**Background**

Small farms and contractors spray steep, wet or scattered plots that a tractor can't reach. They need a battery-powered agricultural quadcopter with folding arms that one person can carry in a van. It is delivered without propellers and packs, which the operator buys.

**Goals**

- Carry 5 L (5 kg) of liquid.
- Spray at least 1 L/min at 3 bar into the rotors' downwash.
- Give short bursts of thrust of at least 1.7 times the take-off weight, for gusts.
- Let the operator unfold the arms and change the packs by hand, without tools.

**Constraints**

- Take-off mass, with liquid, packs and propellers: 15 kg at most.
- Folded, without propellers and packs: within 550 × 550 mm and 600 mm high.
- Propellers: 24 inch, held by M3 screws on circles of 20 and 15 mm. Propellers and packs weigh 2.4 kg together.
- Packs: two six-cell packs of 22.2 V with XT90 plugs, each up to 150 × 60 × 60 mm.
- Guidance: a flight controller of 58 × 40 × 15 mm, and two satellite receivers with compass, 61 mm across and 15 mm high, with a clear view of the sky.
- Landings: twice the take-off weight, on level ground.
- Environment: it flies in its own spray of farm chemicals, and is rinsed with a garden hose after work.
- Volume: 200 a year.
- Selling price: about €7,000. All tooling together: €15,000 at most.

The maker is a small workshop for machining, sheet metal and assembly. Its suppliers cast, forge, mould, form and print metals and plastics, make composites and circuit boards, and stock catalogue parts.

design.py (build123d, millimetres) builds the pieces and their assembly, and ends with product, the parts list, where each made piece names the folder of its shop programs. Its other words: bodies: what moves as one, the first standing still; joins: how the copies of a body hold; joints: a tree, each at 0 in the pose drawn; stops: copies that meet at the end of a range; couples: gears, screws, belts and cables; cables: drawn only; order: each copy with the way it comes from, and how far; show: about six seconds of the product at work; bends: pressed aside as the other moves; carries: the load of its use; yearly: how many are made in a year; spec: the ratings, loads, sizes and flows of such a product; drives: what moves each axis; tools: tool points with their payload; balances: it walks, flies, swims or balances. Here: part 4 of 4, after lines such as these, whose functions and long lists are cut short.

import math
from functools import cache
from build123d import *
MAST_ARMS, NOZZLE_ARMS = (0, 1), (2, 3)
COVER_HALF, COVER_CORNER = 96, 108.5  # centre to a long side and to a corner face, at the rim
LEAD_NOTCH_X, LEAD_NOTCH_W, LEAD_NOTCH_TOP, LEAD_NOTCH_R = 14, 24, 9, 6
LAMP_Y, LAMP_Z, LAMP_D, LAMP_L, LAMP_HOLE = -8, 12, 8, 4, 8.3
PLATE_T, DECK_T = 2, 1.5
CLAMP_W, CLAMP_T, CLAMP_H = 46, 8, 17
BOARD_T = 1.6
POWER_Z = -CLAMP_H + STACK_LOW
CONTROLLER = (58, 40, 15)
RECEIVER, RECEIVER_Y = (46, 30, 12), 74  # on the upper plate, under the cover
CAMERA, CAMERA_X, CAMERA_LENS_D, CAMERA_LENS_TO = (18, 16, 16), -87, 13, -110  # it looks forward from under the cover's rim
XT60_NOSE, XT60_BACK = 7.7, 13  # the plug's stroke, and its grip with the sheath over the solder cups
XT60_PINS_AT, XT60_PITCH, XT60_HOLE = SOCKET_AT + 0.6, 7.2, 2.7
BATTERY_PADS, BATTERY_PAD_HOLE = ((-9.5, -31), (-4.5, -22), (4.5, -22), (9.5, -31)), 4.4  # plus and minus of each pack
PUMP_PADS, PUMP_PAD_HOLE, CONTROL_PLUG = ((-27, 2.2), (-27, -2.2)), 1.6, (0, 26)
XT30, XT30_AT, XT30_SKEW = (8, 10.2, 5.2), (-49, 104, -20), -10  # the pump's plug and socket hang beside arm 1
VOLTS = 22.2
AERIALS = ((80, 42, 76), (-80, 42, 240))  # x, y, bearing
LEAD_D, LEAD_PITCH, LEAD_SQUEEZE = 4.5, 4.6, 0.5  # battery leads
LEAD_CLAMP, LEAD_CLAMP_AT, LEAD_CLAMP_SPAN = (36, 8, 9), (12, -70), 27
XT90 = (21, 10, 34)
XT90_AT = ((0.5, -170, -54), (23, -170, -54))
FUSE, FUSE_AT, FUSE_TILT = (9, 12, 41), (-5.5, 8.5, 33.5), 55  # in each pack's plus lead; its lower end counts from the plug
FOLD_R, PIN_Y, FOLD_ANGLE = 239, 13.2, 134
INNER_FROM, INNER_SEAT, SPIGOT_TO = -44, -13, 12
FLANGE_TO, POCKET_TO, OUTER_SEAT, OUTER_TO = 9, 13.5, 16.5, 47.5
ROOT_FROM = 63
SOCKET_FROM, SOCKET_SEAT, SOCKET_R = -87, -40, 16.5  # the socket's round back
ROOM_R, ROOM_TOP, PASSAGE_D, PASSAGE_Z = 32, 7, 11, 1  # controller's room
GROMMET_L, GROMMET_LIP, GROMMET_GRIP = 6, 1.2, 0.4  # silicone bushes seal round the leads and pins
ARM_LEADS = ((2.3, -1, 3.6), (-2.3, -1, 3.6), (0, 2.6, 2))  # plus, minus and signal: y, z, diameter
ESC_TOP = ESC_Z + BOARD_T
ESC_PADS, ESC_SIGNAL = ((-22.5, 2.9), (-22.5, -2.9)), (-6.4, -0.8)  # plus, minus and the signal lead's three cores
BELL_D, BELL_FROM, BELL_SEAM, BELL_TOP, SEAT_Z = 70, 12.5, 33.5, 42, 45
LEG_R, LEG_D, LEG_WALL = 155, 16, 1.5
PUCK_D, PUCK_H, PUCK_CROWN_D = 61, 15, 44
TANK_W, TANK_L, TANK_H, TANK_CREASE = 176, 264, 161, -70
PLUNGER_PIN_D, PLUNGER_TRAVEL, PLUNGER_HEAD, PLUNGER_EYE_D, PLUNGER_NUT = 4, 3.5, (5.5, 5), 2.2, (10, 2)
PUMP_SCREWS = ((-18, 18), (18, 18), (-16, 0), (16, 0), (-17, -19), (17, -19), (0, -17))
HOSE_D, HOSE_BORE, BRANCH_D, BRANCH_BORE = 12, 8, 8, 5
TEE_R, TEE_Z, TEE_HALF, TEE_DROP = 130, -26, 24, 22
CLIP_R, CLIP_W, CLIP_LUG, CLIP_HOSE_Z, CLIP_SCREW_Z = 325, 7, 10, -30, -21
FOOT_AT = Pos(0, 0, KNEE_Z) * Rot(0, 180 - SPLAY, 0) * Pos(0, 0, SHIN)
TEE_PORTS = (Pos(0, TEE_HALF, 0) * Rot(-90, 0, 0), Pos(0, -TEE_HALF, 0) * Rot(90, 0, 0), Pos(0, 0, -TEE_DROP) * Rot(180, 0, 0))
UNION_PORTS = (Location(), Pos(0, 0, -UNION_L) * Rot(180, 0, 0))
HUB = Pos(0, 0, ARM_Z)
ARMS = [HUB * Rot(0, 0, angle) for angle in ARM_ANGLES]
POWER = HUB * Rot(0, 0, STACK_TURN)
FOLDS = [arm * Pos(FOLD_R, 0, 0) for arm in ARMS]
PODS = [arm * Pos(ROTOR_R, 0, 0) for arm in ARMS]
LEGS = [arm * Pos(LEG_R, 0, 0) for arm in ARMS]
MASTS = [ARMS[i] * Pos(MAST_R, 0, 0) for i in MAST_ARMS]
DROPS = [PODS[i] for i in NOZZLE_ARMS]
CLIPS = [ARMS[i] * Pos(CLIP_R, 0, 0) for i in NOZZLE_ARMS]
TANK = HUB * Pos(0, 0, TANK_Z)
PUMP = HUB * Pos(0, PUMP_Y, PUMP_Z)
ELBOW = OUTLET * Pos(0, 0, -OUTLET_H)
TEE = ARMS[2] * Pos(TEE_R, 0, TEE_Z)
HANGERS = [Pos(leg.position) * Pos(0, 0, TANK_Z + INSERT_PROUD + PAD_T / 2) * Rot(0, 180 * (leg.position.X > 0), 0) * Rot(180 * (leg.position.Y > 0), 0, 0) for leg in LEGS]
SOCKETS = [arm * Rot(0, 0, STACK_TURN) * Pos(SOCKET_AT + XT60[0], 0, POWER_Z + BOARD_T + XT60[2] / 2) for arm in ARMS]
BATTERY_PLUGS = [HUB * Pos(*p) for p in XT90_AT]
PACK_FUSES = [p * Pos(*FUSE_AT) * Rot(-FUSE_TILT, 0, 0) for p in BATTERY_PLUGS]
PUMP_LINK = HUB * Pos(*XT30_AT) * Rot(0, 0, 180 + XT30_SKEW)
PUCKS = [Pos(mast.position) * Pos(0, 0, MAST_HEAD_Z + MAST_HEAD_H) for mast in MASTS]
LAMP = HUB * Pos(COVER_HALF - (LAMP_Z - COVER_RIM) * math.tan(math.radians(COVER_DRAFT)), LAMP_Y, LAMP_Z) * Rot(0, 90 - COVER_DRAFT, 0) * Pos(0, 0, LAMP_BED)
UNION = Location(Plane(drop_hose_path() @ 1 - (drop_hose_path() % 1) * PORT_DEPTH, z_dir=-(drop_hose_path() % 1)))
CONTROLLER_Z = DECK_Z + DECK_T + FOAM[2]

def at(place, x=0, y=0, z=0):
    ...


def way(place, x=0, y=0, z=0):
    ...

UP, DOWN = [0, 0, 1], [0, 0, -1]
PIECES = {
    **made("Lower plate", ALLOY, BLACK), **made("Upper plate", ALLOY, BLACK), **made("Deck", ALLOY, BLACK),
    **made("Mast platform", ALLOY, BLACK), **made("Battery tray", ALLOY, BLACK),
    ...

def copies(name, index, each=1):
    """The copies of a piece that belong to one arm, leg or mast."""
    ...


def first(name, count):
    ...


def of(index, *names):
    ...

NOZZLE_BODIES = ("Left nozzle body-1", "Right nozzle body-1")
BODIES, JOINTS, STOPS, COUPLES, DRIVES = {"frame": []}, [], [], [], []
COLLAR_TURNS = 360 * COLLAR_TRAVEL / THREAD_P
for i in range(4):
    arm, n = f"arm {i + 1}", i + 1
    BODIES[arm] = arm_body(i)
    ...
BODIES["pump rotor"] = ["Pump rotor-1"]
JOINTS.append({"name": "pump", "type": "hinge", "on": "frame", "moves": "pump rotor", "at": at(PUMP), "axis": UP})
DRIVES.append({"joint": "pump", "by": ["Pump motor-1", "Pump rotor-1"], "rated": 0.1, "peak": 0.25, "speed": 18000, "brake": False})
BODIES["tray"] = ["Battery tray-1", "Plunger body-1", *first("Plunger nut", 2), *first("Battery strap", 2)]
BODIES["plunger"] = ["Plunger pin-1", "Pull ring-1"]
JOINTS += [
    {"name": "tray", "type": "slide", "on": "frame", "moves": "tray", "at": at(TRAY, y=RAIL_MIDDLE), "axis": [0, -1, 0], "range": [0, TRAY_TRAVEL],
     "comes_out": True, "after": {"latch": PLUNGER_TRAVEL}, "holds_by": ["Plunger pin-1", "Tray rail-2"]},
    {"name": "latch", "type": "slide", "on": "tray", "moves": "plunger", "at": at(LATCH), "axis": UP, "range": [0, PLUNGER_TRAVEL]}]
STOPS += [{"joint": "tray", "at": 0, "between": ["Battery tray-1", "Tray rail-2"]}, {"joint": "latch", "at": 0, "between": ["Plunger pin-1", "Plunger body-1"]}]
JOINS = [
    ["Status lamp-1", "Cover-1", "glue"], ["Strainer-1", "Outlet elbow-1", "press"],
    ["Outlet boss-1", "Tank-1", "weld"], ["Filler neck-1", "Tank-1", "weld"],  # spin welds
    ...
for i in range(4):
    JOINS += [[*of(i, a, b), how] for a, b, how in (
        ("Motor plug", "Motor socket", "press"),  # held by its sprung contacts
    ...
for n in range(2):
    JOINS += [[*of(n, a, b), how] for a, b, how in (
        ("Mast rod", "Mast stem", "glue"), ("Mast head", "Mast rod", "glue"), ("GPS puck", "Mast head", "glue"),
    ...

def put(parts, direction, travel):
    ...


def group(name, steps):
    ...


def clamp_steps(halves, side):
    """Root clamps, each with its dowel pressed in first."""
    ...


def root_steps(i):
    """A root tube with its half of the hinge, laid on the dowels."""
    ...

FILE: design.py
def arm_steps(i):
    """The pod is finished on the bench with its harness and plug; then the outer arm is pinned on, and the harness drawn through it to the hub."""
    n, outward, inward = i + 1, way(ARMS[i], x=1), way(ARMS[i], x=-1)
    outer, inner = copies("Bearing outer ring", i, 2), copies("Bearing inner ring", i, 2)
    steps = [
        group(f"rotor {n}", [{"put": of(i, "Bell cap")}, put(of(i, "Motor shaft"), UP, 45), put(of(i, "Magnet ring"), DOWN, 10)]),
        group(f"stator {n}", [{"put": of(i, "Stator")}, put(copies("Phase pin", i, 3), DOWN, 10)]),
        group(f"motor {n}", [
            {"put": of(i, "Stator carrier")}, put([outer[1], inner[1]], DOWN, 30), put(of(i, "Bearing spacer"), DOWN, 25), put(of(i, "Rotor spacer"), DOWN, 25),
            put([outer[0], inner[0]], DOWN, 15), put([f"@stator {n}"], UP, 40),
            put([f"@rotor {n}"], UP, 40),  # pressed home with the lower inner ring on a sleeve
            put(of(i, "Shaft washer"), DOWN, 10), put(of(i, "Shaft screw"), DOWN, 15)]),
        # Both supply leads and the signal lead are soldered to the loose board, in full view, and are staked and varnished there
        group(f"controller {n}", [{"put": of(i, "Speed controller")}, put(copies("Phase socket", i, 3), UP, 10)]),
        group(f"lid {n}", [{"put": of(i, "Pod lid")}, put(of(i, "Pod gasket"), UP, 10), put(of(i, "Heat pad"), UP, 10)]),
        group(f"pod {n}", [
            {"put": of(i, "Pod")}, put(copies("Phase grommet", i, 3), DOWN, 20), put(of(i, "Motor seal"), UP, 10),
            put([f"@motor {n}"], UP, 20), put(copies("Motor screw", i, 4), DOWN, 30), put(of(i, "Pod lens"), DOWN, 15),
            # The leads' bare far ends go out through the open passage and are drawn after as the board goes up onto the motor's pins, so no loop stays inside.
            # For a change of motor the board is pulled off the pins and hangs aside: its leads slide through the greased grommet, and are drawn back at the open fold
            put([f"@controller {n}"], DOWN, 20), put(copies("Controller screw", i, 3), DOWN, 12),
            put(of(i, "Pod grommet"), inward, 55),  # laid round the leads by its slits, and pushed home with a tube
            put([f"@lid {n}"], DOWN, 20), put(copies("Lid screw", i, 4), DOWN, 20)]),
        group(f"outer arm {n}", [{"put": of(i, "Outer hinge")}, put(of(i, "Outer tube"), outward, 40), put(of(i + 4, "Hinge rivet"), UP, 12)]),
        put([f"@outer arm {n}"], outward, 25), put(of(i, "Hinge pin"), UP, 25), put(of(i, "Lock collar"), outward, 260), put(of(i, "Collar stop"), outward, 200)]
    if i in NOZZLE_ARMS:
        k = NOZZLE_ARMS.index(i)
        steps += [put(of(k, "Hose clip"), outward, 150), put(of(k, "Clip screw"), way(ARMS[i], y=-1), 15)]
    # The braid is slid over the leads and both plugs are fitted on the bench. A draw wire takes them through the empty arm, one behind the other:
    # the XT60 is 17.5 across its corners, and the narrowest way 19. The root's slit grommet goes round the leads last
    stroke = XT60_NOSE + 0.5
    return steps + [
        put([f"@pod {n}"], outward, 50), put(copies("Pod clamp screw", i, 4), UP, 28), put(of(i, "Pod rivet"), UP, 12),
        {"put": of(i, "Motor plug"), "path": [way(SOCKETS[i], x=stroke), [0, 0, 10], way(SOCKETS[i], x=-stroke), [0, 0, 18]]},
        {"put": of(i, "Tube grommet"), "path": [way(ARMS[i], x=-14), [0, 0, 36]]}]


def mast_steps(n):
    lower, upper = copies("Mast clamp", n, 2)
    return [
        group(f"platform {n + 1}", [
            {"put": of(n, "Mast platform")}, put(of(n, "Mast foot"), UP, 10), put(copies("Foot screw", n, 2), UP, 12), put(copies("Foot nut", n, 2), DOWN, 8)]),
        put([lower], DOWN, 25), put([upper], UP, 25), put([f"@platform {n + 1}"], UP, 15), put(copies("Mast bolt", n, 2), UP, 50), put(copies("Mast nut", n, 2), DOWN, 12),
        group(f"mast {n + 1}", [
            {"put": of(n, "Mast stem")}, put(of(n, "Mast sleeve"), DOWN, 18), put(of(n, "Mast rod"), UP, 15), put(of(n, "Mast head"), UP, 15), put(of(n, "GPS puck"), UP, 10)]),
        put([f"@mast {n + 1}"], UP, 15)]


def nozzle_steps(n):
    return [
        put(of(n, "Nozzle mount"), DOWN, 10), put(copies("Mount screw", n, 4), DOWN, 15), put(of(n, "Drop tube"), DOWN, 40),
        put([NOZZLE_BODIES[n]], DOWN, 30), put(of(n, "Nozzle screw"), way(DROPS[n], y=-1), 10),
        put(of(n, "Fan tip"), DOWN, 10), put(of(n, "Nozzle cap"), DOWN, 25),
        {"put": of(n, "Drop hose"), "in_place": "threaded"}, put(of(n, "Hose union") + copies("Union collet", n, 2), way(DROPS[n] * UNION, z=-1), 18)]


# The battery leads and the pump's pigtail come soldered to the power board; the hoses are bent into place and pushed home
ORDER = [
    {"put": ["Lower plate-1"]}, put(first("Board standoff", 4), UP, 12), put(copies("Hub nut", 4, 4), DOWN, 10),
    group("power", [{"put": ["Power board-1"]}, put(first("Motor socket", 4), UP, 10)]), put(["@power"], UP, 15), put(first("Deck standoff", 4), UP, 15),
    put(first("Aerial", 2), DOWN, 15), put(first("Aerial nut", 2), UP, 10),
    put(["Camera-1"], UP, 15), put(["Camera screw-1"], UP, 15), put(["Camera nut-1"], DOWN, 10),
    *clamp_steps(range(8), DOWN), *[step for i in range(4) for step in root_steps(i)], *clamp_steps(range(8, 16), UP),
    group("upper plate", [{"put": ["Upper plate-1"]}, put(first("Cover grommet", 4), UP, 10)]),
    put(["@upper plate"], UP, 20), put(first("Hub bolt", 16), UP, 50), put(first("Hub nut", 16), DOWN, 12), put(["Pump socket-1"], DOWN, 10),
    put(first("Battery plug", 2), DOWN, 10), put(first("Pack fuse", 2), UP, 10),
    group("lead clamp", [{"put": ["Lead clamp-1"]}, put(first("Lead clamp insert", 2), UP, 10)]),
    put(["@lead clamp"], [0, -1, 0], 35), put(first("Lead clamp screw", 2), UP, 12),
    put(first("Leg band", 4), UP, 25), put(first("Leg bracket", 4), DOWN, 25), put(first("Band screw", 8), UP, 20),
    group("outlet", [{"put": ["Outlet elbow-1", "Elbow collet-1"]}, put(["Strainer-1"], UP, 10)]),
    group("pump", [{"put": ["Pump motor-1", "Pump rotor-1", "Pump head-1"]}, put(first("Pump head screw", len(PUMP_SCREWS)), [0, -1, 0], 10),
                   put(["Pump bracket-1"], [0, 1, 0], 10), put(first("Pump screw", 4), [0, 1, 0], 15)]),

    group("undercarriage", [
        {"put": ["Tank-1"]}, put(first("Tank insert", 6), UP, 12), put(copies("Tank insert", 3, 2), DOWN, 12),
        put(["Filler neck-1"], UP, 10), put(["Outlet boss-1"], DOWN, 10), put(["@outlet"], DOWN, 35), put(["@pump"], DOWN, 80), put(first("Bracket screw", 2), DOWN, 15),
        {"put": ["Suction hose-1"], "in_place": "threaded"}, put(["Cap seal-1"], UP, 10),
        group("cap", [{"put": ["Tank cap-1"]}, put(["Vent valve-1"], DOWN, 25)]), put(["@cap"], UP, 25),
        put(first("Tank hanger", 4), UP, 10), put(first("Tank washer", 2), UP, 10), put(first("Tank screw", 2), UP, 22),
        put(first("Rail spacer", 2), UP, 10), put(first("Tray rail", 2), UP, 15), put(first("Rail screw", 4), UP, 25),
        put(first("Leg", 4), DOWN, 100), *[put(of(i, "Foot"), way(LEGS[i] * FOOT_AT, z=1), 15) for i in range(4)],
        *[put(copies("Hanger screw", i, 2), way(HANGERS[i], x=-1), 15) for i in range(4)]]),
    put(["@undercarriage"], DOWN, 60),
    *[step for i in range(4) for step in (put(of(i, "Leg bolt"), way(ARMS[i], x=1), 28), put(of(i, "Leg nut"), way(ARMS[i], x=-1), 8))],
    put(["Tee-1", "Tee inlet collet-1", *first("Tee outlet collet", 2)], way(ARMS[2], y=-1), 60),
    {"put": ["Cable tie-1"], "in_place": "tied"}, {"put": ["Riser hose-1"], "in_place": "threaded"},
    put(["Pump plug-1"], way(PUMP_LINK, x=1), 7), *[step for i in range(4) for step in arm_steps(i)],
    *mast_steps(0), *mast_steps(1), *nozzle_steps(0), *nozzle_steps(1),
    # The deck goes in once the power board's plugs are home, and the cover goes on last
    put(["Deck-1"], UP, 20), put(first("Deck screw", 4), UP, 20), put(["Damping pad-1"], UP, 15), put(["Flight controller-1"], UP, 15), put(["Receiver-1"], UP, 10),
    group("tray", [{"put": ["Battery tray-1"]}, {"put": first("Battery strap", 2), "in_place": "threaded"}]), put(["@tray"], [0, -1, 0], 200),
    # The lower nut is held under the tray in a spanner, and the plunger is screwed down through it until its pin stands in the rail's foot
    group("plunger", [{"put": ["Plunger body-1", "Plunger pin-1", "Pull ring-1"]}, put(["Plunger nut-1"], DOWN, 15)]),
    put(["Plunger nut-2"], [0, -1, 0], 20), put(["@plunger"], UP, 15),
    put(first("Cover post", 4), UP, 15), group("cover", [{"put": ["Cover-1"]}, put(["Status lamp-1"], way(LAMP, z=1), 15)]), put(["@cover"], UP, 55),
]


def cable(d, finish, *points):
    """points: (body, place, position) with a direction where it matters."""
    return {"d": d, "finish": finish, "through": [[body, at(place, *p), *[way(place, *w) for w in rest]] for body, place, p, *rest in points]}


OUT = (1, 0, 0)
BRAID_D, COIL_R, COIL_PITCH = 9.5, 8, 82  # the braided sleeve round an arm's three leads; its slack lies in a long coil
ROOT_COIL, OUTER_COIL = (-145, 1.5), (35, 1.75)  # start, from the pin, and turns
RED, DARK, BLUE, HOSE = "#d8281e plastic", "black rubber", "#1a2cb0 plastic", "#cfd8e6 plastic"


def sleeved_run(i, y=0, z=0):
    """Through both tubes and the open hinge. Folding draws 25 mm out of the coils, and the springy sleeve takes it back."""
    def coil(body, start, turns):
        steps = round(8 * turns)
        return [(body, FOLDS[i], (start + COIL_PITCH * k / 8, y + COIL_R * math.cos(k * math.pi / 4), z + COIL_R * math.sin(k * math.pi / 4))) for k in range(steps + 1)]
    arm = f"arm {i + 1}"
    return [*coil("frame", *ROOT_COIL), ("frame", FOLDS[i], (INNER_SEAT + 8, y, z), OUT), (arm, FOLDS[i], (OUTER_SEAT, y, z), OUT), *coil(arm, *OUTER_COIL)]


def through_arm(i, y, z):
    """A lead's run from the grommet in the root tube to that in the pod."""
    arm = f"arm {i + 1}"
    return [("frame", ARMS[i], (ROOT_FROM - GROMMET_LIP, y, z), OUT), ("frame", ARMS[i], (ROOT_FROM + GROMMET_L, y, z), OUT), *sleeved_run(i, y, z),
            (arm, PODS[i], (SOCKET_SEAT - GROMMET_LIP, y, z + PASSAGE_Z), OUT), (arm, PODS[i], (SOCKET_SEAT + GROMMET_L, y, z + PASSAGE_Z), OUT)]


def branch_hose_end(n):
    arm, mouth = f"arm {NOZZLE_ARMS[n] + 1}", DROPS[n] * UNION * UNION_PORTS[1]
    return [(arm, CLIPS[n], (0, 0, CLIP_HOSE_Z), OUT), (arm, mouth, (0, 0, 12), (0, 0, -1)), (arm, mouth, (0, 0, -8), (0, 0, -1))]


# Supply rails
#   22.2 V: two six-cell packs in parallel, by two 90 A XT90 plugs and thin-wall 10 AWG leads to the power board; 66 A in hover, 4 x 45 = 180 A for seconds.
#           A slow 150 A fuse in each plus lead opens only on a short. The flight controller reads the voltage and each rotor's current, and lands the machine.
#           Unplugging the packs isolates the machine; a stick command or radio loss stops the rotors through the signal leads.
#   5 V, 2 A: fused step-down converter on the power board, for flight controller, receiver, camera, both GPS pucks, the status lamp and the pump's driver.
#   12 V and 3.3 V: regulators on each speed controller, for its gate drivers and microcontroller.
# Loads and sensors
#   Rotor motors 1 to 4: the speed controller in each pod, three 3.5 mm bullet plugs; fed by two thin-wall 12 AWG leads from its XT60 socket.
#           By its shunt it holds the phases to 60 A (70 A for 3 s) and the supply to 45 A, and trips a blocked rotor at 82 A; a thermistor at the bridge takes the power back.
#           A screened signal lead, soldered to the board, brings the throttle, and takes current, temperature and faults back. The motors have no brakes or encoders.
#   Pump, 2 A: a microcontroller on the power board turns the flight controller's 1 to 2 ms pulses into 0 to 100 % duty of a fused low-side transistor;
#           a pigtail ends in an XT30 socket outside the cover, and two leads run down leg 1.
#   GPS pucks and the power board's 5 V, sense and pump lines: one sheathed cable each to the flight controller; receiver and status lamp: single cores.
#   Camera: one sheathed cable to the receiver.
CABLES = []
POWER_TOP, PORT_Z, RECEIVER_Z = POWER_Z + BOARD_T, CONTROLLER_Z + CONTROLLER[2] / 2, CLAMP_H + PLATE_T + RECEIVER[2] / 2
# From each XT60 plug the two leads swing back to their tube in an open loop, which gives the plug its stroke and lets it be lifted out
PLUG_LOOPS = (((46.5, 45.5, -5), (56, 39.5, -8.5), (57, 30.5, -11.5), (49.5, 16.5, -9.5), (52, 6, -3.5)),
              ((53.5, 41, -2.5), (62, 37, 2), (61.5, 26, 11.5), (48, 12, 11), (50, 1.5, 2.5)))
BATTERY_RISERS = (((11, -39, 1), (5, -53.5, 11.5)), ((12.5, -31.5, 1.5), (11, -47, 10.5)), ((18.5, -28, 0.5), (17, -48, 10)), ((32, -27.5, 1.5), (25.5, -48.5, 11.5)))
PUMP_RUNS = (((-22, -7.5, 3), (-23, 13, 2), (-17, 40, -3.5), (-15, 61.5, -8)), ((-19.5, -7.5, 4), (-21.5, 14.5, 4), (-15.5, 41, -1.5), (-12, 61.5, -8)))
AERIAL_RUNS = (((34, 49, 24), (44.5, 32, 16.5), (55, 26.5, 9.5), (69, 30, 2.5)), ((-33.5, 48, 24.5), (-43.5, 28, 19.5), (-55, 21.5, 12), (-69, 28.5, 3)))
for i in range(4):
    arm = f"arm {i + 1}"
    for pad, loop, (y, z, d), colour in zip(ESC_PADS, PLUG_LOOPS, ARM_LEADS, (RED, DARK)):  # each lies along the board to its pad
        CABLES.append(cable(d, colour, ("frame", SOCKETS[i], (XT60_BACK, math.copysign(XT60_PITCH / 2, y), 0), OUT), *[("frame", ARMS[i], p) for p in loop],
                            *through_arm(i, y, z), (arm, PODS[i], (*pad, ESC_TOP + d / 2), (1, 0, -0.3))))
    sx, sy = (math.copysign(1, v) for v in at(PODS[i])[:2])
    CABLES.append(cable(ARM_LEADS[2][2], "white plastic", ("frame", HUB, (18 * sx, (CONTROLLER[1] / 2 - 3) * sy, PORT_Z), (0, sy, 0)), ("frame", ARMS[i], (46, 0, 13)),
                        *through_arm(i, *ARM_LEADS[2][:2]), (arm, PODS[i], (-22, 0, 2.8)), (arm, PODS[i], (-12, -0.4, 0.5)), (arm, PODS[i], (*ESC_SIGNAL, ESC_TOP), (0.7, 0, -1))))
    CABLES.append(cable(BRAID_D, "#232326 rubber", *sleeved_run(i)))
for k, (x, y) in enumerate(BATTERY_PADS):
    plug, plus, gate = BATTERY_PLUGS[k // 2], k % 2 == 0, LEAD_NOTCH_X + 5 * (k - 1.5)
    held = LEAD_CLAMP_AT[0] + LEAD_PITCH * (k - 1.5)
    pack_fuse_at, cup = PACK_FUSES[k // 2], ("frame", plug, (11 * (k % 2) - 5.5, 0, XT90[2] / 2), DOWN)
    last = [("frame", pack_fuse_at, (0, 0, FUSE[2]), DOWN)] if plus else [("frame", HUB, (XT90_AT[k // 2][0] + 6.5, -142, -8)), cup]
    CABLES.append(cable(LEAD_D, RED if plus else DARK, ("frame", POWER, (x, y, POWER_TOP)), *[("frame", HUB, p) for p in BATTERY_RISERS[k]],
                        *[("frame", HUB, (held, LEAD_CLAMP_AT[1] + dy, CLAMP_H - (LEAD_D - LEAD_SQUEEZE) / 2), (0, -1, 0)) for dy in (4, -4)],
                        ("frame", HUB, (gate, -COVER_HALF, 3), (0, -1, 0)), *last))
    if plus:  # from the fuse to the plug
        CABLES.append(cable(LEAD_D, RED, ("frame", pack_fuse_at, (0, 0, 0), DOWN), cup))
for n, side in enumerate((1, -1)):
    mast = Pos(MASTS[n].position)
    CABLES.append(cable(3.4, DARK, ("frame", PUCKS[n], (-PUCK_D / 2 - 7, 0, 6), (-1, 0, 0)), ("frame", PUCKS[n], (-PUCK_D / 2 - 16, 0, -6), DOWN),
                        ("frame", mast, (-14, -side * 4, 94)), ("frame", mast, (1, -side * 5, 74)), ("frame", mast, (10, -side * 24, 36)),
                        ("frame", HUB, (-103, side * 66, 14)), ("frame", HUB, (-101, side * 32, -9)), ("frame", HUB, (-90, side * 20, -13), (1, 0, 0)),
                        ("frame", HUB, (-71, side * 18, -5)), ("frame", HUB, (-51, side * 11, 10.5)), ("frame", HUB, (3 - CONTROLLER[0] / 2, side * 6, PORT_Z), OUT)))
for (x, y), run, side in zip(PUMP_PADS, PUMP_RUNS, (1, -1)):
    s = 1.3 * side
    CABLES.append(cable(2.2, BLUE, ("frame", POWER, (x, y, POWER_TOP), UP), *[("frame", HUB, p) for p in run],
                        ("frame", HUB, (-18 - s, 88 - s, -16)), ("frame", PUMP_LINK, (-XT30[0], 2.5 * side, 0), OUT)))
    CABLES.append(cable(2.2, DARK, ("frame", PUMP_LINK, (XT30[0], 2.5 * side, 0), OUT), ("frame", HUB, (-80, 112 - s, -30)), ("frame", HUB, (-97, 119 - s, -62)),
                        ("frame", HUB, (-101 + s, 132, -105)), ("frame", HUB, (-98 + s, 112, -150)), ("frame", HUB, (-98 + s, 60, -200)),
                        ("frame", HUB, (-96 + s, -25, -217)), ("frame", HUB, (-86 + s, -80, -222)), ("frame", PUMP, (-55, -8 - s, 34)), ("frame", PUMP, (-23, -s, 42), OUT)))
CABLES += [
    cable(3, DARK, ("frame", POWER, (*CONTROL_PLUG, POWER_TOP), UP), *[("frame", HUB, p) for p in ((-17.5, 23, 2), (-8, 38.5, 6.5), (3, 37.5, 14))],
          ("frame", HUB, (6, CONTROLLER[1] / 2 - 3, PORT_Z), (0, -1, 0))),
    *[cable(1.4, colour, ("frame", HUB, (x, RECEIVER_Y - RECEIVER[1] / 2, RECEIVER_Z), (0, -1, 0)), ("frame", HUB, (x, CONTROLLER[1] / 2 - 3, PORT_Z), (0, -1, 0)))
      for x, colour in ((-7.5, DARK), (-6, RED), (-4.5, "white plastic"))],
    cable(2, DARK, ("frame", HUB, (CAMERA_X + CAMERA[0] / 2, 0, -12.5), (1, 0, 0.6)), ("frame", HUB, (-63, 1.5, 2.5)), ("frame", HUB, (-46, 15, 18)),
          ("frame", HUB, (-29.5, 35.5, 24)), ("frame", HUB, (-16, RECEIVER_Y - RECEIVER[1] / 2, RECEIVER_Z), (0, 1, 0))),
    # The lamp's data, ground and 5 V leads are long enough to lay the cover aside
    *[cable(1.4, colour, ("frame", LAMP, (0, 0, -LAMP_L), DOWN), *[("frame", HUB, (x, y + dy, z + rise)) for x, dy, z in ((82, 6, 5), (78, 22, -7), (65, 24, -9), (60, 18, 4), (48, 5, 15))],
            ("frame", HUB, (CONTROLLER[0] / 2 - 3, y, PORT_Z), (-1, 0, 0))) for y, rise, colour in ((-9, -1, "white plastic"), (-7, 1, DARK), (-5, -1, RED))],
    *[cable(1.4, DARK, ("frame", HUB, (math.copysign(RECEIVER[0] / 2, x), RECEIVER_Y - 8, RECEIVER_Z), (x, -40, 0)),
            *[("frame", HUB, p) for p in run], ("frame", HUB, (x, y, -12), DOWN)) for (x, y, _), run in zip(AERIALS, AERIAL_RUNS)],
    cable(BRANCH_D, HOSE, ("frame", TEE * TEE_PORTS[1], (0, 0, -8), UP), ("frame", TEE * TEE_PORTS[1], (0, 0, 8), UP), ("frame", ARMS[2], (168, -56, -28), OUT),
          ("frame", ARMS[2], (215, -34, -33)), *branch_hose_end(0)),
    cable(BRANCH_D, HOSE, ("frame", TEE * TEE_PORTS[0], (0, 0, -8), UP), ("frame", TEE * TEE_PORTS[0], (0, 0, 6), UP), ("frame", HUB, (112, -30, -14)),
          ("frame", HUB, (103, 25, -8)), ("frame", ARMS[3], (LEG_R, -24, -20)), ("frame", ARMS[3], (215, -10, -36)), *branch_hose_end(1)),
]


def every(joint, value):
    return {joint.format(n): value for n in (1, 2, 3, 4)}


product = {
    "name": "Folding 5 L spraying quadcopter",
    "yearly": 200,
    "pieces": PIECES,
    "bodies": BODIES,
    "joins": JOINS,
    "joints": JOINTS,
    "stops": STOPS,
    "couples": COUPLES,
    "drives": DRIVES,
    "balances": True,  # it flies once its 24 inch propellers and its packs are fitted
    "tools": [{"on": "Tank-1", "at": at(TANK, z=-TANK_H / 2), "payload_kg": 5}],
    "carries": [{"on": ["Tank-1"], "newtons": 50}, {"on": ["Battery tray-1"], "newtons": 20}],
    "bends": [[strap, plug] for strap in first("Battery strap", 2) for plug in first("Battery plug", 2)],  # the empty straps brush past the hanging plugs
    "cables": CABLES,
    "order": ORDER,
    "show": [
        {"move": {**every("rotor {}", 2160), "pump": 2160}, "seconds": 2, "steady": True},
        {"move": {"latch": PLUNGER_TRAVEL}, "seconds": 0.2},
        {"move": {"tray": 100}, "seconds": 0.6},
        {"move": {"tray": 0}, "seconds": 0.6},
        {"move": {"latch": 0}, "seconds": 0.2},
        {"move": every("lock {}.turn", COLLAR_TURNS), "seconds": 0.8},
        {"move": every("fold {}", FOLD_ANGLE), "seconds": 1.4},
        {"move": every("fold {}", 0), "seconds": 1.2},
        {"move": every("lock {}.turn", 0), "seconds": 0.6},
    ],
    "spec": {
        "grams": 5600,  # 13 kg at take-off, less 5 kg of liquid and an estimated 2.4 kg of batteries and propellers
        "volts": VOLTS,
        "loads": [{"on": f"Bell cap-{i + 1}", "newtons": 65, "way": UP, "at": at(PODS[i], z=SEAT_Z)} for i in range(4)],
        # From the tank to the tee; beyond it the branch hoses feed two tips, 1.2 L/min together at 3 bar
        "flows": [{"of": "water", "bar": 4, "in": at(ELBOW, z=4), "out": at(TEE, y=TEE_HALF - 13), "bore": 4}],
    },
}
